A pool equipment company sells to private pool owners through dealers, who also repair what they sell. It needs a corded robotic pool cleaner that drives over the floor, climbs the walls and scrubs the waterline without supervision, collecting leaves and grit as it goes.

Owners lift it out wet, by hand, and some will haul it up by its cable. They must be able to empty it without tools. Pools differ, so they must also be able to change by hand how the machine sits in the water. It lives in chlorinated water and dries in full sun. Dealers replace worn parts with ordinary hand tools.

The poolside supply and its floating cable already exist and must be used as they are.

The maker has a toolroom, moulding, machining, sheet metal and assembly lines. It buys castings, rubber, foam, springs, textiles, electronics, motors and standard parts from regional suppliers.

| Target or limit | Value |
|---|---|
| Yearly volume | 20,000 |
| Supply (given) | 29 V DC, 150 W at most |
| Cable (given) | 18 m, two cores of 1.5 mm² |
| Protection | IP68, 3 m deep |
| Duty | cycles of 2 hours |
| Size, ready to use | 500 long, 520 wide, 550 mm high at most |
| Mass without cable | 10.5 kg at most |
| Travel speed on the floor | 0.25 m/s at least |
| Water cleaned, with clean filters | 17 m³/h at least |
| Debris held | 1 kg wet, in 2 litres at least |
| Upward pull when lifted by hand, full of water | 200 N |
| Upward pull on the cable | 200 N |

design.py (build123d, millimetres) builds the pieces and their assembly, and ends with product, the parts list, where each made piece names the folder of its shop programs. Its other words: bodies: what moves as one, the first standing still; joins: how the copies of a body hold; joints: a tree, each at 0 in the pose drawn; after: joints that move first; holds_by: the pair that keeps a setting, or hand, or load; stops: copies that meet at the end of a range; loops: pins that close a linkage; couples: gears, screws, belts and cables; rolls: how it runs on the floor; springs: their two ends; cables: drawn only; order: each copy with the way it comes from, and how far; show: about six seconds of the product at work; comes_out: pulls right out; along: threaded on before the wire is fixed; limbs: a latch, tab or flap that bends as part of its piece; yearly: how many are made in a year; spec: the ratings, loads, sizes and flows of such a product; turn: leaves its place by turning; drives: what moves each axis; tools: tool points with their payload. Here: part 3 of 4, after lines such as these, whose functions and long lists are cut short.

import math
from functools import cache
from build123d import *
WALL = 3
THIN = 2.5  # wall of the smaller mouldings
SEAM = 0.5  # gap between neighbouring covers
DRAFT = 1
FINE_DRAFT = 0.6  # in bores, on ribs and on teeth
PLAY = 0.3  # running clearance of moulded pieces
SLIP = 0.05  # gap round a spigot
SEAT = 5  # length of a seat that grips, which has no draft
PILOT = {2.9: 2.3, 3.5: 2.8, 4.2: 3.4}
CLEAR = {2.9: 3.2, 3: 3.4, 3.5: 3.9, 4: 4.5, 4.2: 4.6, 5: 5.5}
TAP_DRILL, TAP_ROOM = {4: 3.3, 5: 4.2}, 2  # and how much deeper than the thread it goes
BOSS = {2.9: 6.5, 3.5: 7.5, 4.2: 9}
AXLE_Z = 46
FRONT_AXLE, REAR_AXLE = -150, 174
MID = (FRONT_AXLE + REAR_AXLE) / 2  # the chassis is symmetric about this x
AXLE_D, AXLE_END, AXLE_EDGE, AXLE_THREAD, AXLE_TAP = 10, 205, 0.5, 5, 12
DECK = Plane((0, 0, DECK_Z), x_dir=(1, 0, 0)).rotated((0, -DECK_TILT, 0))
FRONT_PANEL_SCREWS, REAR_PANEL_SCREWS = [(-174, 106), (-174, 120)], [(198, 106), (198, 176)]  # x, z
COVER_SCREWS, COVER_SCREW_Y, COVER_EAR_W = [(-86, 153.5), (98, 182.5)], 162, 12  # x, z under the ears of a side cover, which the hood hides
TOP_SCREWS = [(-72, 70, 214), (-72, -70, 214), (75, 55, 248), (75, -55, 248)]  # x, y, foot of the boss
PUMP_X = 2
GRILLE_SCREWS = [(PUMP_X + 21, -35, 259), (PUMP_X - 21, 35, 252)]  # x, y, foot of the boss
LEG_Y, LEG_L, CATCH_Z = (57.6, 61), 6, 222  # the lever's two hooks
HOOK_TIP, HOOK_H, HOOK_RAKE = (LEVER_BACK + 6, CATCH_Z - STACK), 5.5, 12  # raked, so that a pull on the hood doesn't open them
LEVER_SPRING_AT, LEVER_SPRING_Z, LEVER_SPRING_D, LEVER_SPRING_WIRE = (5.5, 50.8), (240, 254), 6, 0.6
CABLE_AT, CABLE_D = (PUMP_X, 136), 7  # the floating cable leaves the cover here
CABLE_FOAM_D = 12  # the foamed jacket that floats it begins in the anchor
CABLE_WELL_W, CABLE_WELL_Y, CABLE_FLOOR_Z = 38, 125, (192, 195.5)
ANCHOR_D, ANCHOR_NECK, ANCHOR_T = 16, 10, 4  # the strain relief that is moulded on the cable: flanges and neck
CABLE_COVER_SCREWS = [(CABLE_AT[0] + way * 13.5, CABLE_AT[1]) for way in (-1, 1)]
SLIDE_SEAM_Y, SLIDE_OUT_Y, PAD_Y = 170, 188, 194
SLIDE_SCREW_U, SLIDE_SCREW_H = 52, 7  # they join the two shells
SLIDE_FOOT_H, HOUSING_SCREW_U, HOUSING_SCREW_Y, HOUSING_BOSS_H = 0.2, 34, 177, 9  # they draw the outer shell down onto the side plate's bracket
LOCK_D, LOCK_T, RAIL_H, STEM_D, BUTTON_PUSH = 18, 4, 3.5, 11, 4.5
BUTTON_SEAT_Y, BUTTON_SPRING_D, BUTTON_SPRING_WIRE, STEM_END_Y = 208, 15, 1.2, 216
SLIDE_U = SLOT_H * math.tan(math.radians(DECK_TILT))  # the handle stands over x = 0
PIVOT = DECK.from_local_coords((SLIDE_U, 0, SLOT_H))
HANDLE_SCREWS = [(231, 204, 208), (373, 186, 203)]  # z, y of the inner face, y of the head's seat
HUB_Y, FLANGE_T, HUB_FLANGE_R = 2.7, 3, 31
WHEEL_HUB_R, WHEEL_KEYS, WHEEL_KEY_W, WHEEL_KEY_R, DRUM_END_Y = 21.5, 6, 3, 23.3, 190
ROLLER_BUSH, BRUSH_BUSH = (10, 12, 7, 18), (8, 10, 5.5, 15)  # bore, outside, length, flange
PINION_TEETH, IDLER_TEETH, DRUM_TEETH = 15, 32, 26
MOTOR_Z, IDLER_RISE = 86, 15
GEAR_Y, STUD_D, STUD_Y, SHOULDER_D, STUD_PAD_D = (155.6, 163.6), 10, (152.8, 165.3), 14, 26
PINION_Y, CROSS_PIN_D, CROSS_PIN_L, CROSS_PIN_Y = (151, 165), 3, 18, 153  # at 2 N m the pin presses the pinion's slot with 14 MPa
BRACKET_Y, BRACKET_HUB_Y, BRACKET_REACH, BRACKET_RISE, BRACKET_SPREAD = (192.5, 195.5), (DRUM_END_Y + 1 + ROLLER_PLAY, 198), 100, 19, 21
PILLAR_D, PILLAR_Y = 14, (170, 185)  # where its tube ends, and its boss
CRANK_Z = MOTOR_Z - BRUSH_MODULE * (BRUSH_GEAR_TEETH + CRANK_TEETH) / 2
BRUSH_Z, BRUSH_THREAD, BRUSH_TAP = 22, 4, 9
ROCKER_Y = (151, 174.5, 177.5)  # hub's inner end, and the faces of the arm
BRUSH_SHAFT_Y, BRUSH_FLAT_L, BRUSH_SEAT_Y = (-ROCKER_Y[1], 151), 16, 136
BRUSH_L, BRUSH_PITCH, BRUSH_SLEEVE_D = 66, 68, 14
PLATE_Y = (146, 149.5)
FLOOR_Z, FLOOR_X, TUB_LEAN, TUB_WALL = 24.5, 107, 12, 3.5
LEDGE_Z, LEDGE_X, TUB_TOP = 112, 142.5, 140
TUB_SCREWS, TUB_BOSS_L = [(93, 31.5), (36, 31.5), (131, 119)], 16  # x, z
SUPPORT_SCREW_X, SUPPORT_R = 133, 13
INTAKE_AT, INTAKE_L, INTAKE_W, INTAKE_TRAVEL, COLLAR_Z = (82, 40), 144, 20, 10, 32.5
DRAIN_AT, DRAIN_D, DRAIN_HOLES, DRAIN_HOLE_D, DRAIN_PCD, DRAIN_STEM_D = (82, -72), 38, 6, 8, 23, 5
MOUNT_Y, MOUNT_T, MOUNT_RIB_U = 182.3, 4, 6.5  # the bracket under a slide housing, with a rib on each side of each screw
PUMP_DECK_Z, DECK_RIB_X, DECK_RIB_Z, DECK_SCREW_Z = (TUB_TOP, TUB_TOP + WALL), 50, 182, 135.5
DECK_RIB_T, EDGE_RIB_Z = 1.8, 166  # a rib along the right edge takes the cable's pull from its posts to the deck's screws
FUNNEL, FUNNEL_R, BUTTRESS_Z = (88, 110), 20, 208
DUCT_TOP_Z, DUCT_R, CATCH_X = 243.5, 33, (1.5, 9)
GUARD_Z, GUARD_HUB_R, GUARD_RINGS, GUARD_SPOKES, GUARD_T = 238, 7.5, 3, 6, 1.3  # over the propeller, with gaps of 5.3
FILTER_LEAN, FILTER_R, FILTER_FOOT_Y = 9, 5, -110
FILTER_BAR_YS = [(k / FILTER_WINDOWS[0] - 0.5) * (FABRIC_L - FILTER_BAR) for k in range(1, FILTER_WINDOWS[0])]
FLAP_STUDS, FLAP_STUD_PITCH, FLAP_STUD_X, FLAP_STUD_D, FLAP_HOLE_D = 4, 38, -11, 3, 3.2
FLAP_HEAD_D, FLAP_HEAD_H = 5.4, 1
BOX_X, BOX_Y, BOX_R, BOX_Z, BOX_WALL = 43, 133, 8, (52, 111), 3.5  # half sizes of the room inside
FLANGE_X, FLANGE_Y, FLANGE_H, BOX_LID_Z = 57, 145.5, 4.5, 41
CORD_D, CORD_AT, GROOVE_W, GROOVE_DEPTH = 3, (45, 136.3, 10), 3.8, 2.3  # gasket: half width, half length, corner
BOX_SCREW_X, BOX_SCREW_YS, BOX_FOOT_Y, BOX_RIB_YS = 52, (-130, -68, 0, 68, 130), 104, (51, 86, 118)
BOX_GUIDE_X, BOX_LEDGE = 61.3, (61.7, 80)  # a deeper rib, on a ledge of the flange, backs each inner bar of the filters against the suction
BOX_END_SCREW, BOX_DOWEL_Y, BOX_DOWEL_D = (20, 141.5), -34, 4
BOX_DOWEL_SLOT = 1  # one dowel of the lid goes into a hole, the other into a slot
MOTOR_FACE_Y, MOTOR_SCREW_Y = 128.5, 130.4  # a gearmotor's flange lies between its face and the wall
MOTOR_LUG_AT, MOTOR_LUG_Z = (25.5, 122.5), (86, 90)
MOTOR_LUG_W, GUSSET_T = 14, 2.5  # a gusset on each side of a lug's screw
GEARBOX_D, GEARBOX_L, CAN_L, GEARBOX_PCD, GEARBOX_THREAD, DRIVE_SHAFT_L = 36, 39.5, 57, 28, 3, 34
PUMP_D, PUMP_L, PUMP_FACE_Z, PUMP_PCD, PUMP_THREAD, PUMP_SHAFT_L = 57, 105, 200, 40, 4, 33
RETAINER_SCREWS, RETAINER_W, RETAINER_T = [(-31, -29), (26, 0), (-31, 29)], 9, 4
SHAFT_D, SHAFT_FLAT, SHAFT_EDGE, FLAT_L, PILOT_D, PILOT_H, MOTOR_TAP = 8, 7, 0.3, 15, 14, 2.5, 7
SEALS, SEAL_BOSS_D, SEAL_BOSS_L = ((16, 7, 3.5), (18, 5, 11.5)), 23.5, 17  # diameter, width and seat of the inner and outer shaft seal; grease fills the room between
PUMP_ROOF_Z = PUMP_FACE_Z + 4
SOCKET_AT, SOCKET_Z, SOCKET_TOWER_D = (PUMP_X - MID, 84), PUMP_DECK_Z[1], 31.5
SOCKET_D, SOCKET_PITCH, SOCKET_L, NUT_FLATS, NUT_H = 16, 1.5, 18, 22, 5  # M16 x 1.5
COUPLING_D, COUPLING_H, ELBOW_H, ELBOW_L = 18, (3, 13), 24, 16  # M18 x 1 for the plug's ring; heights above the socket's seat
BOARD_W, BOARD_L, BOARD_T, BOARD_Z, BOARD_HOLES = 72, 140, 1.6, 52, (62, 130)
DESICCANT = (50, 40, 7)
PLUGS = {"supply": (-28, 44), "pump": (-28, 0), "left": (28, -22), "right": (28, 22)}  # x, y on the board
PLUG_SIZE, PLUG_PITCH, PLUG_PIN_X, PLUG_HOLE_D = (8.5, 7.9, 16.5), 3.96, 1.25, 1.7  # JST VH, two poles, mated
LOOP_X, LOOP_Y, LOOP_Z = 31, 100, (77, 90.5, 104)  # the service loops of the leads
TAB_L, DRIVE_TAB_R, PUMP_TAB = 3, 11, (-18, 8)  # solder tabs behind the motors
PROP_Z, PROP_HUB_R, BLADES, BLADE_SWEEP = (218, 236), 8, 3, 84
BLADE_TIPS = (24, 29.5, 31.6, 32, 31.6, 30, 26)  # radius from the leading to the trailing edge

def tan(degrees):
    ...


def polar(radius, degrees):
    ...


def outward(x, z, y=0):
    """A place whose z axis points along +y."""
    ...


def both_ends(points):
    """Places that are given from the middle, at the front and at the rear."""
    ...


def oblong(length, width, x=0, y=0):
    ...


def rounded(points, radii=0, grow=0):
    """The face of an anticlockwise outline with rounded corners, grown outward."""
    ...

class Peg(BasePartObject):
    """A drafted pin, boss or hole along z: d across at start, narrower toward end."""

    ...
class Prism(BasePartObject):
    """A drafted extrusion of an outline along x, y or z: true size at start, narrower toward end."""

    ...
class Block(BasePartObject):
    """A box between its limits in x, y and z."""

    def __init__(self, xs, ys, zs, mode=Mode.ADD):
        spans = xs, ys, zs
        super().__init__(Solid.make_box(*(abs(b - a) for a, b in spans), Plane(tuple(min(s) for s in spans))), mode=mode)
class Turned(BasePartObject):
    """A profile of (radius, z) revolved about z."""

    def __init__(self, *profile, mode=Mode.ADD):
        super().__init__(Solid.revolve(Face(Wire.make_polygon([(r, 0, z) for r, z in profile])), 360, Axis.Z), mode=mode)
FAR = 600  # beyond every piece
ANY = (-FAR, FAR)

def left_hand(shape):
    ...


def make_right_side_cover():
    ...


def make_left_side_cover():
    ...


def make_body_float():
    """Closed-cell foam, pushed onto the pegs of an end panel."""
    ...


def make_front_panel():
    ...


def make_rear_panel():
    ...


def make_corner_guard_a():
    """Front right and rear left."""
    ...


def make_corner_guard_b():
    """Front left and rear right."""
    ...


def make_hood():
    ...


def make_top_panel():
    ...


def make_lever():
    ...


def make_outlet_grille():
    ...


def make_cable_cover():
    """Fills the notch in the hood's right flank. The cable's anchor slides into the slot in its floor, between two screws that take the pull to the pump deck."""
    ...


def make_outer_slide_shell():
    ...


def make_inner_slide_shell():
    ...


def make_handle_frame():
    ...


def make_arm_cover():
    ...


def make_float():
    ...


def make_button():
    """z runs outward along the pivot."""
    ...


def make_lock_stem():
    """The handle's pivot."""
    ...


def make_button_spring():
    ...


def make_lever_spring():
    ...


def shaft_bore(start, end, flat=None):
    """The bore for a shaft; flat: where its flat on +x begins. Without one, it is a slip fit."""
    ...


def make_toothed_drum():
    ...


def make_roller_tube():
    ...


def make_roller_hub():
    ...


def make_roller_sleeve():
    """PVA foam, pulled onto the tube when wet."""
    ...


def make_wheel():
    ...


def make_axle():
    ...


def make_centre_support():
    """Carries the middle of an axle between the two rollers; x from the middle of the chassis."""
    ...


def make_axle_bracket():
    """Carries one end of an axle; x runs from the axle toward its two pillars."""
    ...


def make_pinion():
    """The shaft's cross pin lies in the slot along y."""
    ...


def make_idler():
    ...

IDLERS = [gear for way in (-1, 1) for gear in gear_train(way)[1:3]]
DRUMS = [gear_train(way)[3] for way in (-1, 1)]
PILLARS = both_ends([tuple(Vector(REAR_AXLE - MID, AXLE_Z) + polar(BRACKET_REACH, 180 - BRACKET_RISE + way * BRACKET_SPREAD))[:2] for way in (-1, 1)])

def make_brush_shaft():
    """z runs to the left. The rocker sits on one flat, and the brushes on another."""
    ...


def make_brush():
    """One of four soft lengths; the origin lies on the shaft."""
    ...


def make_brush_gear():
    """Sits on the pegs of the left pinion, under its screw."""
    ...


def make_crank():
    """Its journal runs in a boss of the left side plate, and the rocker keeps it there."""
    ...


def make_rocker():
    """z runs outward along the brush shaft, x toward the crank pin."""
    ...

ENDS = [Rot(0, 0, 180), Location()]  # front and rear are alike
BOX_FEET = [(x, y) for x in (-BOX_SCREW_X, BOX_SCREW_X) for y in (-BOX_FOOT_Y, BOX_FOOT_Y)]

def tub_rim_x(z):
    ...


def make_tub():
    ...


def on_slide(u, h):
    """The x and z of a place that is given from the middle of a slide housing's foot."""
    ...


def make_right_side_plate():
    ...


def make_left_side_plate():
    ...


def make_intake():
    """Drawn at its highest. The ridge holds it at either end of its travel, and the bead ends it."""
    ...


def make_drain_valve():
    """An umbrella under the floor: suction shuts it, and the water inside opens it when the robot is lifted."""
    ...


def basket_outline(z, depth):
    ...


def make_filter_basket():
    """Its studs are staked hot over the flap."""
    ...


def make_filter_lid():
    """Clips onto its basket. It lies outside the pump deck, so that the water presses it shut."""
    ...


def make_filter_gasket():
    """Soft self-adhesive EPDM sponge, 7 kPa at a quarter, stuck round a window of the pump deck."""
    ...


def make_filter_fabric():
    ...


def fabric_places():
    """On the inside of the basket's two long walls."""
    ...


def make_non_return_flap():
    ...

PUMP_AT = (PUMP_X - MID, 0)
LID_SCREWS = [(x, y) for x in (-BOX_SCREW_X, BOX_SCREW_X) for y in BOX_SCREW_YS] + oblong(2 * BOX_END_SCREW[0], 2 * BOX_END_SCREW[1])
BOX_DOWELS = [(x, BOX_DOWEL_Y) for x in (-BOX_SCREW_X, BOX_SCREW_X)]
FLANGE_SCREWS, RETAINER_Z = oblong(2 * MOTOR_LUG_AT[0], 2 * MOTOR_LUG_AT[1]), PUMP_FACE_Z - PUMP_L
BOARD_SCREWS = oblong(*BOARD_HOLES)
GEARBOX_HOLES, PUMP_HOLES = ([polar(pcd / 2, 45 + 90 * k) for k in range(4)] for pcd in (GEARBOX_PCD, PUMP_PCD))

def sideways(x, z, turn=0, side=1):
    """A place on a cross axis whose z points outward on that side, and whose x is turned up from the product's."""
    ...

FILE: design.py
def seal_housing(face, wall):
    """The boss, pilot bore and two seal seats for a shaft that passes a wall from z = face."""
    (inner, first), (outer, second) = [(d / 2, face + seat) for d, _, seat in SEALS]
    bore, end = PILOT_D / 2 + SLIP, face + SEAL_BOSS_L
    Peg(SEAL_BOSS_D, face + wall / 2, end, FINE_DRAFT)
    Turned((0, face - 2), (bore, face - 2), (bore, first), (inner, first), (inner, first + SEAT), (inner + 0.4, second), (outer, second), (outer, second + SEAT - 1), (outer + 0.4, end), (0, end),
           mode=Mode.SUBTRACT)


def nut_pocket(grow=0, rise=0):
    """The hexagonal hollow of the socket's tower, which keeps the locknut from turning."""
    corners = [Vector(SOCKET_AT) + polar((NUT_FLATS + 0.2) / math.sqrt(3), 60 * k) for k in range(6)]
    return Prism(corners, 0, SOCKET_Z - WALL + rise, BOX_Z[1] - BOX_WALL - 1, grow, -FINE_DRAFT, mode=Mode.PRIVATE)


def make_motor_box():
    """No screw passes its wall: the motors hang on blind bosses inside."""
    low, top = BOX_Z
    room, ceiling = oblong(2 * BOX_X, 2 * BOX_Y), top - BOX_WALL
    with BuildPart() as guides:  # their round tops lead the filters in
        with Locations(*[(0, y) for y in FILTER_BAR_YS]):
            Prism(oblong(2 * BOX_GUIDE_X, THIN), 1, low + FLANGE_H, top, draft=FINE_DRAFT)
        Prism(oblong(2 * BOX_LEDGE[0], 2 * (top - 2)), BOX_R, *ANY, draft=0, axis="y", mode=Mode.INTERSECT)
    with BuildPart() as box:
        Prism(room, BOX_R, low, top, BOX_WALL)
        for x, y in ((FLANGE_X, FLANGE_Y), BOX_LEDGE):
            Prism(oblong(2 * x, 2 * y), BOX_R, low, low + FLANGE_H)
        with Locations(*[(0, side * y) for y in BOX_RIB_YS for side in (-1, 1)]):
            Prism(oblong(2 * BOX_SCREW_X + 2, THIN), 1, low + FLANGE_H, top - 2, draft=FINE_DRAFT)
        add(guides.part)
        with Locations(PUMP_AT):
            Peg(PUMP_D + 1.6 + 2 * WALL, PUMP_ROOF_Z, ceiling, -DRAFT)
        with Locations(SOCKET_AT):
            Peg(SOCKET_TOWER_D, SOCKET_Z, ceiling, -FINE_DRAFT)
        Prism(room, BOX_R, low, ceiling, mode=Mode.SUBTRACT)
        add(nut_pocket(), mode=Mode.SUBTRACT)
        with Locations(SOCKET_AT):
            Peg(SOCKET_D + 0.2, SOCKET_Z - WALL, SOCKET_Z, 0, Mode.SUBTRACT)
        with Locations(PUMP_AT):
            Peg(PUMP_D + 1.6, PUMP_FACE_Z, ceiling, -DRAFT, Mode.SUBTRACT)
            seal_housing(PUMP_FACE_Z, PUMP_ROOF_Z - PUMP_FACE_Z)
            with Locations(*PUMP_HOLES):  # pegs in the pump motor's holes take its torque
                Peg(TAP_DRILL[PUMP_THREAD] - 0.1, PUMP_FACE_Z, PUMP_FACE_Z - 4, 2)
        with Locations(*[sideways(0, MOTOR_Z, 0, side) for side in (-1, 1)]):
            seal_housing(BOX_Y, BOX_WALL)
        for places, foot in ((FLANGE_SCREWS, MOTOR_LUG_Z[1]), (RETAINER_SCREWS, RETAINER_Z)):
            with Locations(*places):
                Peg(BOSS[3.5], foot, ceiling + 1, -DRAFT)
                Peg(PILOT[3.5], foot, ceiling, FINE_DRAFT, Mode.SUBTRACT)
        with Locations(*LID_SCREWS):
            Peg(BOSS[3.5], low + FLANGE_H, low + 15)
            Peg(PILOT[3.5], low, low + 13, FINE_DRAFT, Mode.SUBTRACT)
        for d, places in ((CLEAR[4.2], BOX_FEET), (BOX_DOWEL_D + 2 * SLIP, BOX_DOWELS[:1])):
            with Locations(*places):
                Peg(d, low, low + FLANGE_H, 0, Mode.SUBTRACT)
        with BuildSketch(Plane.XY.offset(low)):
            with Locations(BOX_DOWELS[1]):
                SlotCenterToCenter(BOX_DOWEL_SLOT, BOX_DOWEL_D + 2 * SLIP)
        extrude(amount=FLANGE_H, mode=Mode.SUBTRACT)
    return box.part


def make_motor_flange():
    """Screwed to the face of the right gearmotor. Its spigot centres the shaft in the seals, and its lugs take the torque."""
    (lug_x, lug_y), (low, top) = MOTOR_LUG_AT, MOTOR_LUG_Z
    face = BOX_Y - (BOX_Z[1] - BOX_Z[0]) * tan(DRAFT)  # clears the draft of the wall
    tip, foot, head = lug_y - 5, MOTOR_Z - (GEARBOX_D + 1) / 2, MOTOR_Z + (GEARBOX_D + 1) / 2
    wing, neck = lug_x + MOTOR_LUG_W / 2, GEARBOX_D / 2 + 1
    with BuildPart() as flange:
        for way in (-1, 1):
            Prism(oblong(MOTOR_LUG_W, top - foot, way * lug_x, (foot + top) / 2), 2, MOTOR_FACE_Y, tip, draft=FINE_DRAFT, axis="y")
            Prism(oblong(MOTOR_LUG_W - 2 * GUSSET_T, top - foot, way * lug_x, low - (top - foot) / 2), 1, MOTOR_FACE_Y, tip, draft=-FINE_DRAFT, axis="y", mode=Mode.SUBTRACT)
            with Locations((way * lug_x, lug_y)):
                Peg(CLEAR[3.5], low - 1, top + 1, 0, Mode.SUBTRACT)
        Prism([(tip, foot), (MOTOR_FACE_Y, foot), (MOTOR_FACE_Y, foot + 2), (tip, low - 1)], 0, -FAR, FAR, draft=0, axis="x", mode=Mode.SUBTRACT)
        Prism([(wing, foot), (wing, top), (neck, top), (neck, head), (-neck, head), (-neck, top), (-wing, top), (-wing, foot)], [2, 2, 2.5, 8, 8, 2.5, 2, 2], MOTOR_FACE_Y, face, axis="y")
        with Locations(outward(0, MOTOR_Z)):
            Turned((0, face), (PILOT_D / 2, face), (PILOT_D / 2, BOX_Y + PILOT_H - SEAM), (PILOT_D / 2 - SEAM, BOX_Y + PILOT_H), (0, BOX_Y + PILOT_H))
            Peg(PILOT_D + 2 * SLIP, MOTOR_FACE_Y, MOTOR_FACE_Y + PILOT_H + 0.1, 0, Mode.SUBTRACT)
            Peg(SHAFT_D + 1, MOTOR_FACE_Y, BOX_Y + PILOT_H, FINE_DRAFT, Mode.SUBTRACT)
            with Locations(*GEARBOX_HOLES):
                Peg(CLEAR[GEARBOX_THREAD], MOTOR_FACE_Y, face, 0, Mode.SUBTRACT)
                Peg(6.2, MOTOR_SCREW_Y, face, 0, Mode.SUBTRACT)
    return flange.part


def make_pump_retainer():
    """Holds the pump motor up in its tower."""
    with BuildPart() as retainer:
        for at in RETAINER_SCREWS:
            arm = Vector(at) - Vector(PUMP_AT)
            with Locations(Location(Vector(PUMP_AT) + arm / 2, (0, 0, math.degrees(math.atan2(arm.Y, arm.X))))):
                Prism(oblong(arm.length + RETAINER_W, RETAINER_W), RETAINER_W / 2 - 1, RETAINER_Z, RETAINER_Z - RETAINER_T)
        with Locations(PUMP_AT):
            Peg(2 * RETAINER_W, RETAINER_Z, RETAINER_Z - RETAINER_T)
        with Locations(*RETAINER_SCREWS):
            Peg(CLEAR[3.5], RETAINER_Z, RETAINER_Z - RETAINER_T, -DRAFT, Mode.SUBTRACT)
    return retainer.part


def cord_line():
    return oblong(2 * CORD_AT[0], 2 * CORD_AT[1])

def make_motor_box_lid():
    top = BOX_Z[0]
    with BuildPart() as lid:
        Prism(oblong(2 * FLANGE_X, 2 * FLANGE_Y), BOX_R, top, top - FLANGE_H)
        Prism(cord_line(), CORD_AT[2], top, top - GROOVE_DEPTH, GROOVE_W / 2, mode=Mode.SUBTRACT)
        Prism(cord_line(), CORD_AT[2], top - FLANGE_H, top, -GROOVE_W / 2 + 0.05)
        Prism(cord_line(), CORD_AT[2], top - FLANGE_H, BOX_LID_Z, -1)
        Prism(cord_line(), CORD_AT[2], top, BOX_LID_Z + WALL, -1 - WALL, mode=Mode.SUBTRACT)
        with Locations(*BOARD_SCREWS):
            Peg(BOSS[2.9] - 0.5, BOARD_Z, BOX_LID_Z + 1, -DRAFT)
            Peg(PILOT[2.9], BOARD_Z, BOX_LID_Z + THIN, FINE_DRAFT, Mode.SUBTRACT)
        with Locations((0, -BOX_FOOT_Y)):  # a pen for the desiccant
            Prism(oblong(*DESICCANT[:2]), 3, BOX_LID_Z + 1, top, 2.5)
            Prism(oblong(*DESICCANT[:2]), 3, BOX_LID_Z + WALL, top, SEAM, -DRAFT, mode=Mode.SUBTRACT)
        with Locations(*BOX_DOWELS):
            Turned((0, top), (BOX_DOWEL_D / 2, top), (BOX_DOWEL_D / 2, top + 2), (BOX_DOWEL_D / 2 - 0.8, top + 4), (0, top + 4))
        for d, places in ((CLEAR[3.5], LID_SCREWS), (CLEAR[4.2], BOX_FEET)):
            with Locations(*places):
                Peg(d, top - FLANGE_H, top, 0, Mode.SUBTRACT)
    return lid.part


def make_board():
    with BuildPart() as board:
        Prism(oblong(BOARD_W, BOARD_L), 0, 0, BOARD_T, draft=0)
        with Locations(*BOARD_SCREWS):
            Peg(CLEAR[2.9], 0, BOARD_T, 0, Mode.SUBTRACT)
        with Locations(*[(x + PLUG_PIN_X, y) for x, y in PLUGS.values()]):
            with GridLocations(0, PLUG_PITCH, 1, 2):
                Peg(PLUG_HOLE_D, 0, BOARD_T, 0, Mode.SUBTRACT)
    return board.part


def blade_rows():
    """The plane of each section of the first blade, the height of its middle, and its tip radius."""
    low, top = PROP_Z[0] + 2, PROP_Z[1] - 2
    last = len(BLADE_TIPS) - 1
    return [(Plane.XZ.rotated((0, 0, -BLADE_SWEEP * k / last)), low + (top - low) * k / last, tip) for k, tip in enumerate(BLADE_TIPS)]


def make_propeller():
    """Turns anticlockwise, seen from above."""
    low, top = PROP_Z
    shaft_end = PUMP_FACE_Z + PUMP_SHAFT_L
    with BuildPart() as blade:
        loft([plane * rounded([(PROP_HUB_R - 2, z - 1.7), (tip, z - 0.9), (tip, z + 0.9), (PROP_HUB_R - 2, z + 1.7)]) for plane, z, tip in blade_rows()])
    with BuildPart() as relief:  # under a blade the hub is drafted the other way
        loft([plane * rounded([(PROP_HUB_R - (2 * z - 2 * low + 3) * tan(DRAFT), low - 1), (PROP_HUB_R + 2, low - 1), (PROP_HUB_R + 2, z), (PROP_HUB_R - (z - low + 2) * tan(DRAFT), z)])
              for plane, z, _ in blade_rows()])
    with BuildPart() as propeller:
        Peg(2 * PROP_HUB_R, low, top)
        with PolarLocations(0, BLADES):
            add(relief.part, mode=Mode.SUBTRACT)
            add(blade.part)
        add(shaft_bore(low, shaft_end, low), mode=Mode.SUBTRACT)
        Peg(CLEAR[4], low, top, 0, Mode.SUBTRACT)
    return propeller.part


def funnel(depth):
    """The tower of the pump deck, depth under its surface, with a hollow buttress under each catch."""
    low, catch = PUMP_DECK_Z[0], sum(CATCH_X) / 2 - MID
    with BuildPart() as solid:
        Prism(oblong(*FUNNEL, *PUMP_AT), FUNNEL_R, low, CATCH_Z + WALL - depth, -depth)
        Prism(oblong(18, 2 * LEG_Y[1] + 8, catch), 4, low, BUTTRESS_Z - depth, -depth)
    return solid.part


def propeller_guard():
    """Rings and spokes across the top of the duct; they stay there when the hood is off."""
    pitch, slim = (DUCT_R + GUARD_T - GUARD_HUB_R) / (GUARD_RINGS + 1), (DUCT_TOP_Z - GUARD_Z) * tan(DRAFT)
    with BuildPart() as guard:
        for r in [GUARD_HUB_R + pitch * (k + 1) for k in range(GUARD_RINGS)]:
            Turned((r - GUARD_T + slim, GUARD_Z), (r - slim, GUARD_Z), (r, DUCT_TOP_Z), (r - GUARD_T, DUCT_TOP_Z))
        with PolarLocations((DUCT_R + GUARD_HUB_R) / 2, GUARD_SPOKES):
            Prism(oblong(DUCT_R - GUARD_HUB_R + 1.5, GUARD_T), 0, DUCT_TOP_Z, GUARD_Z)
        Peg(2 * GUARD_HUB_R, DUCT_TOP_Z, GUARD_Z)
        Peg(2 * GUARD_HUB_R - 3.4, GUARD_Z, DUCT_TOP_Z - 2, mode=Mode.SUBTRACT)
    return guard.part


def deck_pins():
    """The pilot holes in the pump deck's right edge."""
    return [outward(way * DECK_RIB_X, DECK_SCREW_Z) * Peg(PILOT[4.2], PLATE_Y[0], PLATE_Y[0] - TUB_BOSS_L + 1.5, 0, Mode.PRIVATE) for way in (-1, 1)]


def make_pump_deck():
    """Lies on the tub between the side plates, and rises to the ring round the propeller; the hood's hooks catch under its two lugs."""
    (low, top), rim, half = PUMP_DECK_Z, tub_rim_x(TUB_TOP), BOSS[4.2] / 2 - 0.5
    posts = [(x - MID, y) for x, y in CABLE_COVER_SCREWS]
    with BuildPart() as deck:
        Block((-rim, rim), ANY, (low, top))
        for way in (-1, 1):
            Prism(oblong(2, FAR, way * (rim - TUB_WALL - 1 - SLIP)), 0, low, low - 6, draft=3)  # a lip inside the tub's rim
            x = way * DECK_RIB_X
            Prism(oblong(DECK_RIB_T, FAR, x), 0, DECK_RIB_Z, top, draft=-FINE_DRAFT)
            for side in (-1, 1):
                Prism([(x - half, DECK_SCREW_Z - half), (x + half, DECK_SCREW_Z - half), (x + half + 0.2, low), (x - half - 0.2, low)], [half - 0.2, half - 0.2, 0, 0],
                      side * PLATE_Y[0], side * (PLATE_Y[0] - TUB_BOSS_L), draft=0, axis="y")
        Prism(oblong(2 * DECK_RIB_X, 2 * DECK_RIB_T, 0, PLATE_Y[0]), 0, EDGE_RIB_Z, top, draft=-FINE_DRAFT)
        with Locations(*posts):  # for the cable cover
            Peg(BOSS[4.2], CABLE_FLOOR_Z[0], top, -DRAFT)
            Prism(oblong(1.6, 2 * (CABLE_AT[1] - CABLE_WELL_Y)), 0, CABLE_FLOOR_Z[0], top, draft=-FINE_DRAFT)
            Peg(PILOT[4.2], CABLE_FLOOR_Z[0], CABLE_FLOOR_Z[0] - 14, FINE_DRAFT, Mode.SUBTRACT)
            Peg(BOSS[4.2] - 4, CABLE_FLOOR_Z[0] - 16, low, -DRAFT, Mode.SUBTRACT)
        Block(ANY, (-PLATE_Y[0], PLATE_Y[0]), ANY, mode=Mode.INTERSECT)
        add(funnel(0))
        front, rear, tip = (x - MID for x in (*CATCH_X, HOOK_TIP[0]))
        lug = [(front, CATCH_Z - (tip - front) * tan(HOOK_RAKE)), (tip, CATCH_Z), (rear, CATCH_Z), (rear, CATCH_Z + WALL), (front + 1, CATCH_Z + WALL), (front, CATCH_Z + WALL - 1.2)]
        for side in (-1, 1):
            Prism(lug, 0, side * (FUNNEL[1] / 2 - THIN), side * (LEG_Y[1] + 1), draft=FINE_DRAFT, axis="y")
        add(funnel(WALL), mode=Mode.SUBTRACT)
        with Locations(PUMP_AT):
            Peg(2 * DUCT_R + 4.4, CATCH_Z + WALL, DUCT_TOP_Z, FINE_DRAFT)
            Turned((0, CATCH_Z), (DUCT_R + 1.5, CATCH_Z), (DUCT_R, CATCH_Z + 2), (DUCT_R - 0.25, DUCT_TOP_Z), (0, DUCT_TOP_Z), mode=Mode.SUBTRACT)
            add(propeller_guard())
        with Locations(SOCKET_AT):  # the socket's tower centres the deck on the motor box
            Peg(SOCKET_TOWER_D + PLAY, top, low, -3, Mode.SUBTRACT)
        with Locations(*ENDS):
            Prism(basket_outline(top, 0), FILTER_R, low, top, SEAM, 0, mode=Mode.SUBTRACT)
        add([*deck_pins(), *[left_hand(pin) for pin in deck_pins()]], mode=Mode.SUBTRACT)
    return deck.part


# ---------------------------------------------------------------- bought parts


@cache
def tapping_screw(d, length):
    with BuildPart() as screw:
        Turned((0, -length), (0.1 * d, -length), (d / 2, 0.8 * d - length), (d / 2, 0), (0.95 * d, 0), (0.95 * d, 0.48 * d), (0.62 * d, 0.83 * d), (0, 0.83 * d))
        with BuildSketch(Plane.XY.offset(0.45 * d)):
            RegularPolygon(0.42 * d, 6)
        extrude(amount=d, mode=Mode.SUBTRACT)
    return screw.part


@cache
def pan_screw(d, length):
    """ISO 7045."""
    head, height = {4: (8, 3.1), 5: (9.5, 3.7)}[d]
    with BuildPart() as screw:
        Turned((0, -length), (d / 2, -length), (d / 2, 0), (head / 2, 0), (head / 2, 0.6 * height), (0.33 * head, height), (0, height))
        with BuildSketch(Plane.XY.offset(height / 2)):
            Rectangle(d, d / 5)
            Rectangle(d / 5, d)
        extrude(amount=height, mode=Mode.SUBTRACT)
    return screw.part


@cache
def button_screw(length):
    """ISO 7380, M3."""
    with BuildPart() as screw:
        Turned((0, -length), (1.5, -length), (1.5, 0), (2.85, 0), (2.85, 0.3), (2.2, 1.1), (1.2, 1.65), (0, 1.65))
        add(hexagon(2, 0.5, 2), mode=Mode.SUBTRACT)
    return screw.part


@cache
def washer(bore, d, thickness=1):
    with BuildPart() as ring:
        Turned((bore / 2, 0), (d / 2, 0), (d / 2, thickness), (bore / 2, thickness))
    return ring.part


@cache
def flanged_bush(bore, d, length, flange):
    """The flange lies from z = 0 to 1, and the sleeve, oversize for its seat, runs down from it."""
    r, d = bore / 2 + 0.05, d + 0.08
    with BuildPart() as bush:
        Turned((r, 1), (r, 1 - length), (d / 2 - 0.3, 1 - length), (d / 2, 1.5 - length), (d / 2, 0), (flange / 2, 0), (flange / 2, 1))
    return bush.part


def shaft_seal(d, width):
    """The lip's open side, at +z, faces the water."""
    r, rim, lip = SHAFT_D / 2, d / 2 + 0.12, width - 2  # its rubber coat is oversize, as in ISO 6194
    with BuildPart() as seal:
        Turned((r + 1.2, 0), (rim - 0.3, 0), (rim, 0.7), (rim, width), (rim - 1.1, width), (rim - 1.1, 2), (r + 2, 2), (r + 2, width - 0.4), (r + 1.4, width - 0.4), (r, lip + 0.2), (r, lip - 0.2))
    return seal.part


def make_gasket():
    with BuildPart() as cord:
        path = (Pos(0, 0, BOX_Z[0] - GROOVE_DEPTH + CORD_D / 2) * rounded(cord_line(), CORD_AT[2])).outer_wire()
        with BuildSketch(Plane(path @ 0, z_dir=path % 0)):
            Circle(CORD_D / 2)
        sweep(path=path)
    return cord.part


def motor_case(d, length, holes, thread, tabs):
    """The face lies at z = 0, with the pilot above it."""
    with BuildPart() as case:
        Peg(d, -length, 0, 0)
        chamfer(case.edges().filter_by(GeomType.CIRCLE), 0.5)
        Peg(PILOT_D, 0, PILOT_H, 0)
        Peg(SHAFT_D + 0.05, -12, PILOT_H, 0, Mode.SUBTRACT)
        with Locations(*holes):
            Peg(thread, -MOTOR_TAP, 0, 0, Mode.SUBTRACT)
        with Locations(*tabs):
            Block((-1.4, 1.4), (-0.25, 0.25), (-length - TAB_L, -length))
    return case.part


def motor_shaft(length, tapped):
    with BuildPart() as shaft:
        Peg(SHAFT_D, -12, length, 0)
        chamfer(shaft.edges().sort_by(Axis.Z)[-1], SHAFT_EDGE)
        Peg(4, length - tapped, length, 0, Mode.SUBTRACT)
    return shaft.part


CROSS_PIN_PLACE = Location((0, -CROSS_PIN_L / 2, CROSS_PIN_Y - MOTOR_FACE_Y), (-90, 0, 0))  # on a gearmotor's face


def make_gearmotor_shaft():
    with BuildPart() as shaft:
        add(motor_shaft(DRIVE_SHAFT_L, MOTOR_TAP))
        with Locations(CROSS_PIN_PLACE):
            Peg(CROSS_PIN_D, 0, CROSS_PIN_L, 0, Mode.SUBTRACT)
    return shaft.part


def make_pump_motor_shaft():
    with BuildPart() as shaft:
        add(motor_shaft(PUMP_SHAFT_L, MOTOR_TAP))
        Block((SHAFT_FLAT - SHAFT_D / 2, SHAFT_D), ANY, (PUMP_SHAFT_L - FLAT_L, PUMP_SHAFT_L), mode=Mode.SUBTRACT)
    return shaft.part


def make_cross_pin():
    with BuildPart() as pin:
        Peg(CROSS_PIN_D, 0, CROSS_PIN_L, 0)
        chamfer(pin.edges().filter_by(GeomType.CIRCLE), SHAFT_EDGE)
    return pin.part


def make_gearmotor():
    with BuildPart() as case:
        add(motor_case(GEARBOX_D, GEARBOX_L + CAN_L, GEARBOX_HOLES, GEARBOX_THREAD, [(0, -DRIVE_TAB_R), (0, DRIVE_TAB_R)]))
        Turned((GEARBOX_D / 2 - 0.6, -GEARBOX_L - 0.5), (GEARBOX_D / 2, -GEARBOX_L - 1), (GEARBOX_D / 2, -GEARBOX_L), mode=Mode.SUBTRACT)
    return case.part


def make_pump_motor():
    return motor_case(PUMP_D, PUMP_L, PUMP_HOLES, PUMP_THREAD, [PUMP_TAB, (PUMP_TAB[0], -PUMP_TAB[1])])


def hexagon(flats, low, top):
    with BuildSketch(Plane.XY.offset(low)) as outline:
        RegularPolygon(flats / 2, 6, major_radius=False)
    return Solid.extrude(outline.sketch.face(), (0, 0, top - low))


def make_locknut():
    with BuildPart() as nut:
        add(hexagon(NUT_FLATS, -NUT_H, 0))
        Peg(SOCKET_D, -NUT_H, 0, 0, Mode.SUBTRACT)
    return nut.part


def make_supply_socket():
    """Its hexagon takes the spanner, and has an O-ring under it."""
    low, top = COUPLING_H
    with BuildPart() as socket:
        Turned((0, -SOCKET_L), (5, -SOCKET_L), (7, -11), (SOCKET_D / 2, -11), (SOCKET_D / 2, 0), (COUPLING_D / 2, 0), (COUPLING_D / 2, top), (7, top), (7, 5), (0, 5))
        add(hexagon(NUT_FLATS, 0, low))
        with GridLocations(6, 0, 2, 1):
            Peg(2, 5, 11, 0)
        Block((-1, 1), (5.8, 7.5), (5, 12))
    return socket.part


def make_supply_plug():
    """The elbow at the end of the floating cable, with its coupling ring; the origin is the socket's."""
    low, top = COUPLING_H
    with BuildPart() as plug:
        Turned((COUPLING_D / 2, low + 1), (11.5, low + 1), (11.5, top + 3), (8, top + 4), (8, ELBOW_H + 5), (6, ELBOW_H + 7), (0, ELBOW_H + 7), (0, top), (COUPLING_D / 2, top))
        with Locations(outward(0, ELBOW_H)):
            Peg(CABLE_D + 5, 0, ELBOW_L, 4)
            Peg(CABLE_D, 9, ELBOW_L, 0, Mode.SUBTRACT)
    return plug.part


def make_cable_anchor():
    low, top = CABLE_FLOOR_Z
    r, neck = ANCHOR_D / 2, ANCHOR_NECK / 2
    with BuildPart() as anchor:
        Turned((CABLE_D / 2, low - ANCHOR_T), (r, low - ANCHOR_T), (r, low), (neck, low), (neck, top), (r, top), (r - 0.5, top + 12), (CABLE_FOAM_D / 2, top + 12),
               (CABLE_FOAM_D / 2, top + ANCHOR_T), (CABLE_D / 2, top + ANCHOR_T))
    return anchor.part


def make_board_plug():
    """Header and plug together; the latch on -x keys it."""
    width, length, height = PLUG_SIZE
    with BuildPart() as plug:
        Prism(oblong(width, length), 0, 0, 3.2, draft=0)
        Prism(oblong(width - 2 * PLUG_PIN_X, length, PLUG_PIN_X), 0, 3.2, height, draft=0)
        Block((-width / 2, 0), (-2, 2), (3.2, height - 4))
    return plug.part


def make_desiccant():
    with BuildPart() as bag:
        Prism(oblong(*DESICCANT[:2]), 4, 0, DESICCANT[2], draft=25)
    return bag.part


# ---------------------------------------------------------------- where the pieces go; left before right, front before rear

SIDES = (-1, 1)
CHASSIS = Pos(MID, 0, 0)
OTHER_CORNER = Pos(2 * MID, 0, 0) * Rot(0, 0, 180)
UPSIDE_DOWN = Rot(180, 0, 0)
BOTH_ENDS = [CHASSIS * end for end in ENDS]
BOTH_ARMS = ENDS
HOUSINGS = [DECK.location * Pos(SLIDE_U, 0, 0) * turn for turn in ENDS]
PIVOTS = [sideways(PIVOT.X, PIVOT.Z, 0, side) for side in SIDES]
ROLLERS = [sideways(*drum, side) for drum in DRUMS for side in SIDES]
STUDS = [sideways(*idler, side) for side in SIDES for idler in IDLERS]
MOTORS = [sideways(MID, MOTOR_Z, 90, side) for side in SIDES]
MOTOR_FACES = [motor * Pos(0, 0, MOTOR_FACE_Y) for motor in MOTORS]
PUMP_FACE = Pos(PUMP_X, 0, PUMP_FACE_Z)
BRUSH_ENDS = [sideways(MID, BRUSH_Z, 90, side) for side in SIDES]
SOCKET_SEAT = CHASSIS * Pos(*SOCKET_AT, SOCKET_Z)
SEAL_WALLS = [*[motor * Pos(0, 0, BOX_Y) for motor in MOTORS], PUMP_FACE]
BRACKETS = [sideways(x, AXLE_Z, turn, side) for side in SIDES for x, turn in ((FRONT_AXLE, BRACKET_RISE), (REAR_AXLE, 180 - BRACKET_RISE))]
PLUG_Z = BOARD_Z + BOARD_T
PLUG_PLACES = [CHASSIS * Pos(*at, PLUG_Z) for at in PLUGS.values()]


def from_outside(places, y, sides=SIDES):
    """Screws at (x, z) whose heads bear at y."""
    return [sideways(x, z, 0, side) * Pos(0, 0, y) for side in sides for x, z in places]


def from_inside(places, y, sides=SIDES):
    return [place * UPSIDE_DOWN for place in from_outside(places, y, sides)]


if __name__ == "__main__":
    guard_a, guard_b, inner_shell, outer_shell = make_corner_guard_a(), make_corner_guard_b(), make_inner_slide_shell(), make_outer_slide_shell()
    arm_cover, foam_float, button, stem = make_arm_cover(), make_float(), make_button(), make_lock_stem()
    button_spring, lever_spring = make_button_spring(), make_lever_spring()
    drum, tube, hub, sleeve, wheel = make_toothed_drum(), make_roller_tube(), make_roller_hub(), make_roller_sleeve(), make_wheel()
    axle, support, pinion, idler, brush = make_axle(), make_centre_support(), make_pinion(), make_idler(), make_brush()
    intake, drain_valve, basket, filter_lid = make_intake(), make_drain_valve(), make_filter_basket(), make_filter_lid()
    fabric, flap, filter_gasket, gearmotor, plug = make_filter_fabric(), make_non_return_flap(), make_filter_gasket(), make_gearmotor(), make_board_plug()
    drive_shaft, motor_flange, cross_pin, bracket, body_float = make_gearmotor_shaft(), make_motor_flange(), make_cross_pin(), make_axle_bracket(), make_body_float()
    inner_seal, outer_seal = [shaft_seal(d, width) for d, width, _ in SEALS]
    assembly = Compound(children=[
        CHASSIS * make_tub(),  # Tub-1
        Location() * make_left_side_plate(),  # Left side plate-1
        Location() * make_right_side_plate(),  # Right side plate-1
        *[at * tapping_screw(4.2, 16) for at in from_outside(both_ends(TUB_SCREWS), PLATE_Y[1])],  # Tub screw
        *[end * Pos(INTAKE_AT) * intake for end in BOTH_ENDS],  # Intake
        *[end * Pos(DRAIN_AT) * drain_valve for end in BOTH_ENDS],  # Drain valve
        *[end * support for end in BOTH_ENDS],  # Centre support
        *[end * Pos(SUPPORT_SCREW_X, 0, LEDGE_Z + TUB_WALL) * tapping_screw(4.2, 16) for end in BOTH_ENDS],  # Support screw

        CHASSIS * make_motor_box(),  # Motor box-1
        CHASSIS * make_motor_box_lid(),  # Motor box lid-1
        CHASSIS * make_gasket(),  # Gasket-1
        *[CHASSIS * Pos(*at, BOX_Z[0] - FLANGE_H) * UPSIDE_DOWN * tapping_screw(3.5, 16) for at in LID_SCREWS],  # Lid screw
        *[CHASSIS * Pos(*at, BOX_Z[0] + FLANGE_H) * tapping_screw(4.2, 22) for at in BOX_FEET],  # Motor unit screw
        *[wall * Pos(0, 0, SEALS[0][2]) * inner_seal for wall in SEAL_WALLS],  # Shaft seal
        *[wall * Pos(0, 0, SEALS[1][2]) * outer_seal for wall in SEAL_WALLS],  # Outer shaft seal
        *[face * gearmotor for face in MOTOR_FACES],  # Gearmotor
        *[face * drive_shaft for face in MOTOR_FACES],  # Gearmotor shaft
        *[end * motor_flange for end in BOTH_ENDS],  # Motor flange
        *[motor * Pos(at.X, at.Y, MOTOR_SCREW_Y) * button_screw(8) for motor in MOTORS for at in GEARBOX_HOLES],  # Gearmotor screw
        *[CHASSIS * Pos(*at, MOTOR_LUG_Z[0] + SLIP) * UPSIDE_DOWN * tapping_screw(3.5, 16) for at in FLANGE_SCREWS],  # Flange screw
        PUMP_FACE * make_pump_motor(),  # Pump motor-1
        PUMP_FACE * make_pump_motor_shaft(),  # Pump motor shaft-1
        CHASSIS * make_pump_retainer(),  # Pump retainer-1
        *[CHASSIS * Pos(*at, RETAINER_Z - RETAINER_T) * UPSIDE_DOWN * tapping_screw(3.5, 13) for at in RETAINER_SCREWS],  # Retainer screw
        Pos(PUMP_X, 0) * make_propeller(),  # Propeller-1
        Pos(PUMP_X, 0, PROP_Z[1]) * pan_screw(4, 8),  # Propeller screw-1
        CHASSIS * make_pump_deck(),  # Pump deck-1
        *[at * tapping_screw(4.2, 16) for at in from_outside(both_ends([(DECK_RIB_X, DECK_SCREW_Z)]), PLATE_Y[1])],  # Deck screw
        CHASSIS * Pos(0, 0, BOARD_Z) * make_board(),  # Board-1
        *[at * plug for at in PLUG_PLACES],  # Board plug
        *[CHASSIS * Pos(*at, PLUG_Z) * tapping_screw(2.9, 9.5) for at in BOARD_SCREWS],  # Board screw
        CHASSIS * Pos(0, -BOX_FOOT_Y, BOX_LID_Z + WALL) * make_desiccant(),  # Desiccant-1
        SOCKET_SEAT * make_supply_socket(),  # Supply socket-1
        SOCKET_SEAT * Pos(0, 0, -WALL) * make_locknut(),  # Locknut-1
        SOCKET_SEAT * make_supply_plug(),  # Supply plug-1
        Pos(CABLE_AT) * make_cable_anchor(),  # Cable anchor-1

        *[at * pinion for at in MOTORS],  # Pinion
        *[face * CROSS_PIN_PLACE * cross_pin for face in MOTOR_FACES],  # Cross pin
        MOTORS[1] * Pos(0, 0, PINION_Y[1]) * pan_screw(4, 8),  # Pinion screw-1
        *[at * idler for at in STUDS],  # Idler
        *[at * Pos(0, 0, STUD_Y[1]) * washer(5.3, 15) for at in STUDS],  # Idler washer
        *[at * Pos(0, 0, STUD_Y[1] + 1) * tapping_screw(4.2, 13) for at in STUDS],  # Idler screw
        *[sideways(x, AXLE_Z) * axle for x in (FRONT_AXLE, REAR_AXLE)],  # Axle
        *[at * bracket for at in BRACKETS],  # Axle bracket
        *[at * tapping_screw(4.2, 16) for at in from_outside(PILLARS, PILLAR_Y[1] + THIN)],  # Bracket screw
        *[at * Pos(0, 0, AXLE_END + WALL) * pan_screw(5, 12) for at in ROLLERS],  # Axle screw
        *[at * drum for at in ROLLERS],  # Toothed drum
        *[at * tube for at in ROLLERS],  # Roller tube
        *[at * hub for at in ROLLERS],  # Roller hub
        *[at * sleeve for at in ROLLERS],  # Roller sleeve
        *[at * wheel for at in ROLLERS],  # Wheel
        *[at * Pos(0, 0, DRUM_END_Y) * flanged_bush(*ROLLER_BUSH) for at in ROLLERS],  # Drum bush
        *[at * Pos(0, 0, HUB_Y) * UPSIDE_DOWN * flanged_bush(*ROLLER_BUSH) for at in ROLLERS],  # Hub bush

        BRUSH_ENDS[0] * make_brush_shaft(),  # Brush shaft-1
        *[Pos(MID, (k - 1.5) * BRUSH_PITCH, BRUSH_Z) * brush for k in range(4)],  # Brush
        *[at * Pos(0, 0, PLATE_Y[1]) * flanged_bush(*BRUSH_BUSH) for at in BRUSH_ENDS],  # Brush bush
        MOTORS[0] * make_brush_gear(),  # Brush gear-1
        MOTORS[0] * Pos(0, 0, PINION_Y[1] + THIN) * pan_screw(4, 10),  # Brush gear screw-1
        sideways(MID, CRANK_Z, 90, -1) * make_crank(),  # Crank-1
        BRUSH_ENDS[0] * make_rocker(),  # Rocker-1
        BRUSH_ENDS[1] * Pos(0, 0, BRUSH_SHAFT_Y[1]) * washer(4.3, 12),  # Brush washer-1
        *[at * Pos(0, 0, y) * pan_screw(4, 8) for at, y in zip(BRUSH_ENDS, (ROCKER_Y[2], BRUSH_SHAFT_Y[1] + 1))],  # Brush screw

        *[end * basket for end in BOTH_ENDS],  # Filter basket
        *[end * filter_lid for end in BOTH_ENDS],  # Filter lid
        *[end * filter_gasket for end in BOTH_ENDS],  # Filter gasket
        *[end * at * fabric for end in BOTH_ENDS for at in fabric_places()],  # Filter fabric
        *[end * flap for end in BOTH_ENDS],  # Non-return flap

        Location() * make_left_side_cover(),  # Left side cover-1
        Location() * make_right_side_cover(),  # Right side cover-1
        *[Pos(x, side * COVER_SCREW_Y, z + THIN + 0.03) * tapping_screw(3.5, 13) for side in SIDES for x, z in COVER_SCREWS],  # Cover screw
        Location() * make_front_panel(),  # Front panel-1
        Location() * make_rear_panel(),  # Rear panel-1
        *[end * body_float for end in BOTH_ENDS],  # Body float
        *[at * tapping_screw(3.5, 13) for at in from_outside(FRONT_PANEL_SCREWS + REAR_PANEL_SCREWS, PLATE_Y[1])],  # Panel screw
        *[at * guard_a for at in (OTHER_CORNER, Location())],  # Corner guard A
        *[at * guard_b for at in (Location(), OTHER_CORNER)],  # Corner guard B
        Location() * make_cable_cover(),  # Cable cover-1
        *[Pos(*at, CABLE_FLOOR_Z[1]) * tapping_screw(4.2, 16) for at in CABLE_COVER_SCREWS],  # Cable cover screw

        Location() * make_hood(),  # Hood-1
        Location() * make_top_panel(),  # Top panel-1
        *[Pos(x, y, foot - THIN) * UPSIDE_DOWN * tapping_screw(3.5, 9.5) for x, y, foot in TOP_SCREWS],  # Top panel screw
        Location() * make_lever(),  # Lever-1
        *[Pos(LEVER_SPRING_AT[0], side * LEVER_SPRING_AT[1], LEVER_SPRING_Z[0]) * lever_spring for side in SIDES],  # Lever spring
        Location() * make_outlet_grille(),  # Outlet grille-1
        *[Pos(x, y, foot + THIN) * tapping_screw(2.9, 9.5) for x, y, foot in GRILLE_SCREWS],  # Grille screw

        *[at * inner_shell for at in HOUSINGS],  # Inner slide shell
        *[at * outer_shell for at in HOUSINGS],  # Outer slide shell
        *[at * tapping_screw(4.2, 32) for at in from_inside([on_slide(way * SLIDE_SCREW_U, SLIDE_SCREW_H) for way in SIDES], PLATE_Y[1])],  # Slide screw
        *[at * Pos(way * HOUSING_SCREW_U, HOUSING_SCREW_Y, SLIDE_FOOT_H - MOUNT_T) * UPSIDE_DOWN * tapping_screw(4.2, 13) for at in HOUSINGS for way in SIDES],  # Housing screw
        Location() * make_handle_frame(),  # Handle frame-1
        *[at * arm_cover for at in BOTH_ARMS],  # Arm cover
        *[at * foam_float for at in BOTH_ARMS],  # Float
        *[from_inside([(0, z)], seat, [side])[0] * tapping_screw(3.5, 13) for side in SIDES for z, _, seat in HANDLE_SCREWS],  # Handle screw
        *[at * button for at in PIVOTS],  # Button
        *[at * stem for at in PIVOTS],  # Lock stem
        *[at * Pos(0, 0, BUTTON_SEAT_Y) * button_spring for at in PIVOTS],  # Button spring
        *[at * Pos(0, 0, PAD_Y - WALL - LOCK_T) * UPSIDE_DOWN * tapping_screw(4.2, 38) for at in PIVOTS],  # Stem screw
    ])


# ---------------------------------------------------------------- the product

WHITE, TEAL, GREY, DARK = "#f3ecec plastic", "#2a86a8 plastic", "#a3a3a5 plastic", "#38393b plastic"
NATURAL, STEEL = "#e9e7df plastic", "stainless steel"
X, Y, Z, DOWN = [1, 0, 0], [0, 1, 0], [0, 0, 1], [0, 0, -1]
HANDS, END_NAMES = ("left", "right"), ("front", "rear")
CORNERS = [f"{end} {hand}" for end in END_NAMES for hand in HANDS]
IDLER_NAMES = [f"{hand} {end} {place} idler" for hand in HANDS for end in END_NAMES for place in ("inner", "outer")]


def copies(name, first, last=None):
    return [f"{name}-{k}" for k in range(first, (last or first) + 1)]


def made(name, material, finish, **more):
    return {name: {"folder": name.lower().replace(" ", "_").replace("-", "_"), "material": material, "finish": finish, **more}}


def bought(names, what, **more):
    return {name: {"bought": what, **more} for name in names.split(", ")}


def thread(d, pitch, start, end, male=False):
    return {"male": male, "d": d, "pitch": pitch, "from": list(start), "to": list(end)}


def face_threads(holes, d, pitch):
    return [thread(d, pitch, (p.X, p.Y, 0), (p.X, p.Y, -MOTOR_TAP)) for p in holes]


def shaft_thread(length):
    return [thread(4, 0.7, (0, 0, length), (0, 0, length - MOTOR_TAP))]


def hinge(name, x, z, on="frame", **more):
    return {"name": name, "type": "hinge", "on": on, "moves": name, "at": [x, 0, z], "axis": Y, **more}


def put(names, way=None, travel=40):
    step = {"put": [names] if isinstance(names, str) else names}
    return {**step, "from": list(way), "travel": travel} if way else step

def put_sides(name, count, travel=40, way=1):
    """The left half of the copies from the left, then the others from the right; way -1: from inside."""
    half = count // 2
    return [put(copies(name, k * half + 1, (k + 1) * half), [0, way * side, 0], travel) for k, side in enumerate(SIDES)]


def group(name, *steps):
    return {"group": name, "steps": list(steps)}


def roller_steps(k):
    out, back = [0, SIDES[(k + 1) % 2], 0], [0, SIDES[k % 2], 0]
    return [group(f"roller {k}", put(f"Roller tube-{k}"), put(f"Toothed drum-{k}", out), put(f"Drum bush-{k}", out),
                  put(f"Roller sleeve-{k}", back, 150), put(f"Roller hub-{k}", back), put(f"Hub bush-{k}", back)), put(f"@roller {k}", out, 220)]


def filter_steps(k):
    slopes = [list((BOTH_ENDS[k - 1] * at * Pos(way, 0, 0)).position - (BOTH_ENDS[k - 1] * at).position) for at, way in zip(fabric_places(), (-1, 1))]
    return [group(f"filter {k}", put(f"Filter basket-{k}"), put(f"Non-return flap-{k}", Z, 110), *[put(f"Filter fabric-{2 * k - 1 + n}", slopes[n], 110) for n in (0, 1)],
                  put(f"Filter lid-{k}", Z)), put(f"@filter {k}", Z, 180)]


def wire(d, finish, *points):
    """points: x, y, z and a direction where it matters."""
    return {"d": d, "finish": finish, "through": [["frame", list(p[:3]), *([list(p[3])] if len(p) > 3 else [])] for p in points]}


def leads():
    """Red and black, from each plug on the board. Each is over 200 long, so that the lid lies beside the box while they are plugged; the slack is looped beside the gearmotors."""
    top, rear, wires = PLUG_Z + PLUG_SIZE[2], MOTOR_FACE_Y - GEARBOX_L - CAN_L - TAB_L, []
    (low, high, roof), end = LOOP_Z, LOOP_Y

    def loop(x, start, side):
        out, back = [0, side, 0], [0, -side, 0]
        return [(x, start + side * 14, low, out), (x, side * end, low, out), (x, side * (end + (high - low) / 2), (low + high) / 2, Z), (x, side * end, high, back), (x, side * 50, high, back)]

    for pole, finish in ((1, "red rubber"), (-1, "black rubber")):
        supply, pump, left, right = [(MID + x + PLUG_PIN_X, y + pole * PLUG_PITCH / 2, top, Z) for x, y in PLUGS.values()]
        lane = MID - LOOP_X + pole * 1.5
        wires.append(wire(2.2, finish, supply, *loop(lane, PLUGS["supply"][1], 1), (lane, 43, (high + roof) / 2, Z), (lane, 50, roof, Y), (MID - 21, SOCKET_AT[1] + pole * 1.5, roof + 1, X),
                          (PUMP_X - 3, SOCKET_AT[1] + pole * 1.5, 114, Z), (PUMP_X, SOCKET_AT[1] + pole * 1.5, SOCKET_Z - SOCKET_L, Z)))
        wires.append(wire(2.2, finish, pump, *loop(lane, 0, -1), (lane + 2, -29, high - 7, Y), (PUMP_X + PUMP_TAB[0] + 2, pole * PUMP_TAB[1] - 8, high - 7, Y),
                          (PUMP_X + PUMP_TAB[0], pole * PUMP_TAB[1], RETAINER_Z - TAB_L, Z)))
        for side, start in zip(SIDES, (left, right)):
            wires.append(wire(1.6, finish, start, *loop(MID + LOOP_X + pole * 1.5, side * PLUGS["right"][1], side), (MID + 20, side * 16, MOTOR_Z - 1 + 2 * pole, [-1, 0, 0]),
                              (MID - pole * side * DRIVE_TAB_R, side * rear, MOTOR_Z, [0, side, 0])))
    return wires


GEARMOTOR = "planetary gear motor 36 mm, 24 V, 110 rpm, 1.5 N m, 1 A, long polished stainless shaft with a cross hole"
PUMP_MOTOR = "DC motor 57 mm, 24 V, 2800 rpm, 0.27 N m, 4 A, ball bearings, polished stainless shaft"
BUSH = {"material": "acetal (POM)", "finish": "#55565a plastic"}
GEAR_RATIOS = (-PINION_TEETH / IDLER_TEETH, -1, -IDLER_TEETH / DRUM_TEETH)
FLAP_ROOT_X = INTAKE_AT[0] + FLAP_STUD_X + FLAP_HEAD_D / 2 + 1.5

product = {
    "name": "Robotic pool cleaner",
    "yearly": 20000,
    "pieces": {
        **{key: value for name in ("Left side cover", "Right side cover", "Front panel", "Rear panel", "Hood", "Inner slide shell", "Outer slide shell", "Handle frame")
           for key, value in made(name, "ASA", WHITE).items()},
        **made("Top panel", "ASA", TEAL), **made("Lever", "ASA", TEAL), **made("Outlet grille", "ASA", TEAL), **made("Arm cover", "ASA", TEAL),
        **made("Corner guard A", "TPU", GREY), **made("Corner guard B", "TPU", GREY), **made("Cable cover", "ASA", DARK),
        **made("Button", "acetal (POM)", WHITE), **made("Lock stem", "acetal (POM)", DARK), **made("Float", "foam", "white foam"), **made("Body float", "foam", "black foam"),
        **made("Button spring", "stainless steel 304", STEEL), **made("Lever spring", "stainless steel 304", STEEL),
        **made("Tub", "ABS", DARK), **made("Left side plate", "ABS", DARK), **made("Right side plate", "ABS", DARK),
        **made("Intake", "TPU", GREY), **made("Drain valve", "rubber EPDM", "black rubber"), **made("Centre support", "acetal (POM)", "#77787a plastic"),
        **made("Motor box", "PP-GF30", "black plastic"), **made("Motor box lid", "PP-GF30", "black plastic"), **made("Propeller", "PP-GF30", NATURAL),
        **made("Motor flange", "PP-GF30", "black plastic"), **made("Pump retainer", "PP-GF30", "black plastic"), **made("Pump deck", "ABS", DARK), **made("Board", "FR4", "green"),
        **made("Axle bracket", "ABS", DARK), **made("Brush gear", "acetal (POM)", NATURAL), **made("Crank", "acetal (POM)", NATURAL),
        **made("Pinion", "acetal (POM)", NATURAL), **made("Idler", "acetal (POM)", NATURAL), **made("Toothed drum", "acetal (POM)", GREY),
        **made("Axle", "stainless steel 316", STEEL), **made("Roller tube", "ABS", GREY), **made("Roller hub", "ABS", GREY),
        **made("Roller sleeve", "foam", "#b4b4b6 foam"), **made("Wheel", "TPU", GREY),
        **made("Brush shaft", "stainless steel 316", STEEL), **made("Brush", "TPU", TEAL), **made("Rocker", "acetal (POM)", NATURAL),
        # The fabric is a microfibre fleece of PP, which welds to its basket by ultrasound
        **made("Filter basket", "PP", NATURAL, set=True), **made("Filter lid", "PP", NATURAL), **made("Filter fabric", "fabric", "white fabric"),
        **made("Non-return flap", "rubber EPDM", "black rubber"), **made("Filter gasket", "foam", "black foam"),
        **bought("Gearmotor", GEARMOTOR, material="steel and zinc", finish="zinc steel", grams=397, threads=face_threads(GEARBOX_HOLES, GEARBOX_THREAD, 0.5)),
        **bought("Gearmotor shaft", GEARMOTOR, material="stainless steel 316", finish=STEEL, grams=17, threads=shaft_thread(DRIVE_SHAFT_L)),
        **bought("Pump motor", PUMP_MOTOR, material="steel", finish="black paint", grams=1170, threads=face_threads(PUMP_HOLES, PUMP_THREAD, 0.7)),
        **bought("Pump motor shaft", PUMP_MOTOR, material="stainless steel 316", finish=STEEL, grams=17, threads=shaft_thread(PUMP_SHAFT_L)),
        **bought("Shaft seal", "rotary shaft seal 8 x 16 x 7, FKM, stainless spring", material="rubber FKM", finish="black rubber", grams=2),
        **bought("Outer shaft seal", "rotary shaft seal 8 x 18 x 5, FKM, stainless spring", material="rubber FKM", finish="black rubber", grams=2),
        **bought("Gasket", "O-ring 222 x 3, EPDM", material="rubber EPDM", finish="black rubber", grams=6),
        **bought("Supply socket", "sealed panel socket M16 x 1.5 with O-ring and potted leads, 2 poles, 50 V 10 A, IP68", material="pa6", finish=DARK, grams=11,
                 threads=[thread(SOCKET_D, SOCKET_PITCH, (0, 0, 0), (0, 0, -11), True), thread(COUPLING_D, 1, *[(0, 0, z) for z in COUPLING_H], True)]),
        **bought("Locknut", "locknut M16 x 1.5, nylon", material="pa6", finish=DARK, grams=1.3, threads=[thread(SOCKET_D, SOCKET_PITCH, (0, 0, 0), (0, 0, -NUT_H))]),
        **bought("Supply plug", "elbow plug with coupling ring M18 x 1, moulded on the floating cable, 2 poles, 50 V 10 A, IP68", material="pa6", finish=DARK, grams=12,
                 threads=[thread(COUPLING_D, 1, (0, 0, COUPLING_H[0] + 1), (0, 0, COUPLING_H[1]))]),
        **bought("Cable anchor", "strain-relief grommet with two flanges, moulded on the floating cable of 7 mm where its foamed jacket of 12 mm ends", material="pvc", finish=DARK, grams=2),
        **bought("Cross pin", "ISO2338 3x18", material="stainless steel 316", finish=STEEL),
        **bought("Board plug", "JST VH header B2P-VH with plug VHR-2N, 2 poles, 10 A", material="pa6", finish=NATURAL, grams=1.2),
        **bought("Desiccant", "silica gel bag 10 g", material="paper", finish="#b98d5a paper", grams=10),
        **bought("Drum bush, Hub bush", "flanged plain bush 10 x 12 x 7, flange 18, acetal", grams=0.56, **BUSH),
        **bought("Brush bush", "flanged plain bush 8 x 10 x 5.5, flange 15, acetal", grams=0.37, **BUSH),
        **bought("Idler washer", "large washer ISO 7093 M5, A4", material="stainless steel 316", finish=STEEL, grams=1.2),
        **bought("Brush washer", "large washer ISO 7093 M4, A4", material="stainless steel 316", finish=STEEL, grams=0.8),
        # The machine screws turn or shake, and come with a polyamide locking patch (DIN 267-28), which the sizes' names leave out
        **{name: entry for names, size in (
            ("Tub screw, Deck screw, Support screw, Bracket screw, Cable cover screw", "TAPPING 4.2x16"), ("Motor unit screw", "TAPPING 4.2x22"),
            ("Idler screw, Housing screw", "TAPPING 4.2x13"), ("Slide screw", "TAPPING 4.2x32"), ("Stem screw", "TAPPING 4.2x38"), ("Lid screw, Flange screw", "TAPPING 3.5x16"),
            ("Top panel screw", "TAPPING 3.5x9.5"), ("Retainer screw, Panel screw, Cover screw, Handle screw", "TAPPING 3.5x13"), ("Board screw, Grille screw", "TAPPING 2.9x9.5"),
            ("Gearmotor screw", "ISO7380 M3x8"), ("Brush gear screw", "ISO7045 M4x10"), ("Propeller screw, Pinion screw, Brush screw", "ISO7045 M4x8"), ("Axle screw", "ISO7045 M5x12"))
           for name, entry in bought(names, size, material="stainless steel 316", finish=STEEL).items()}},
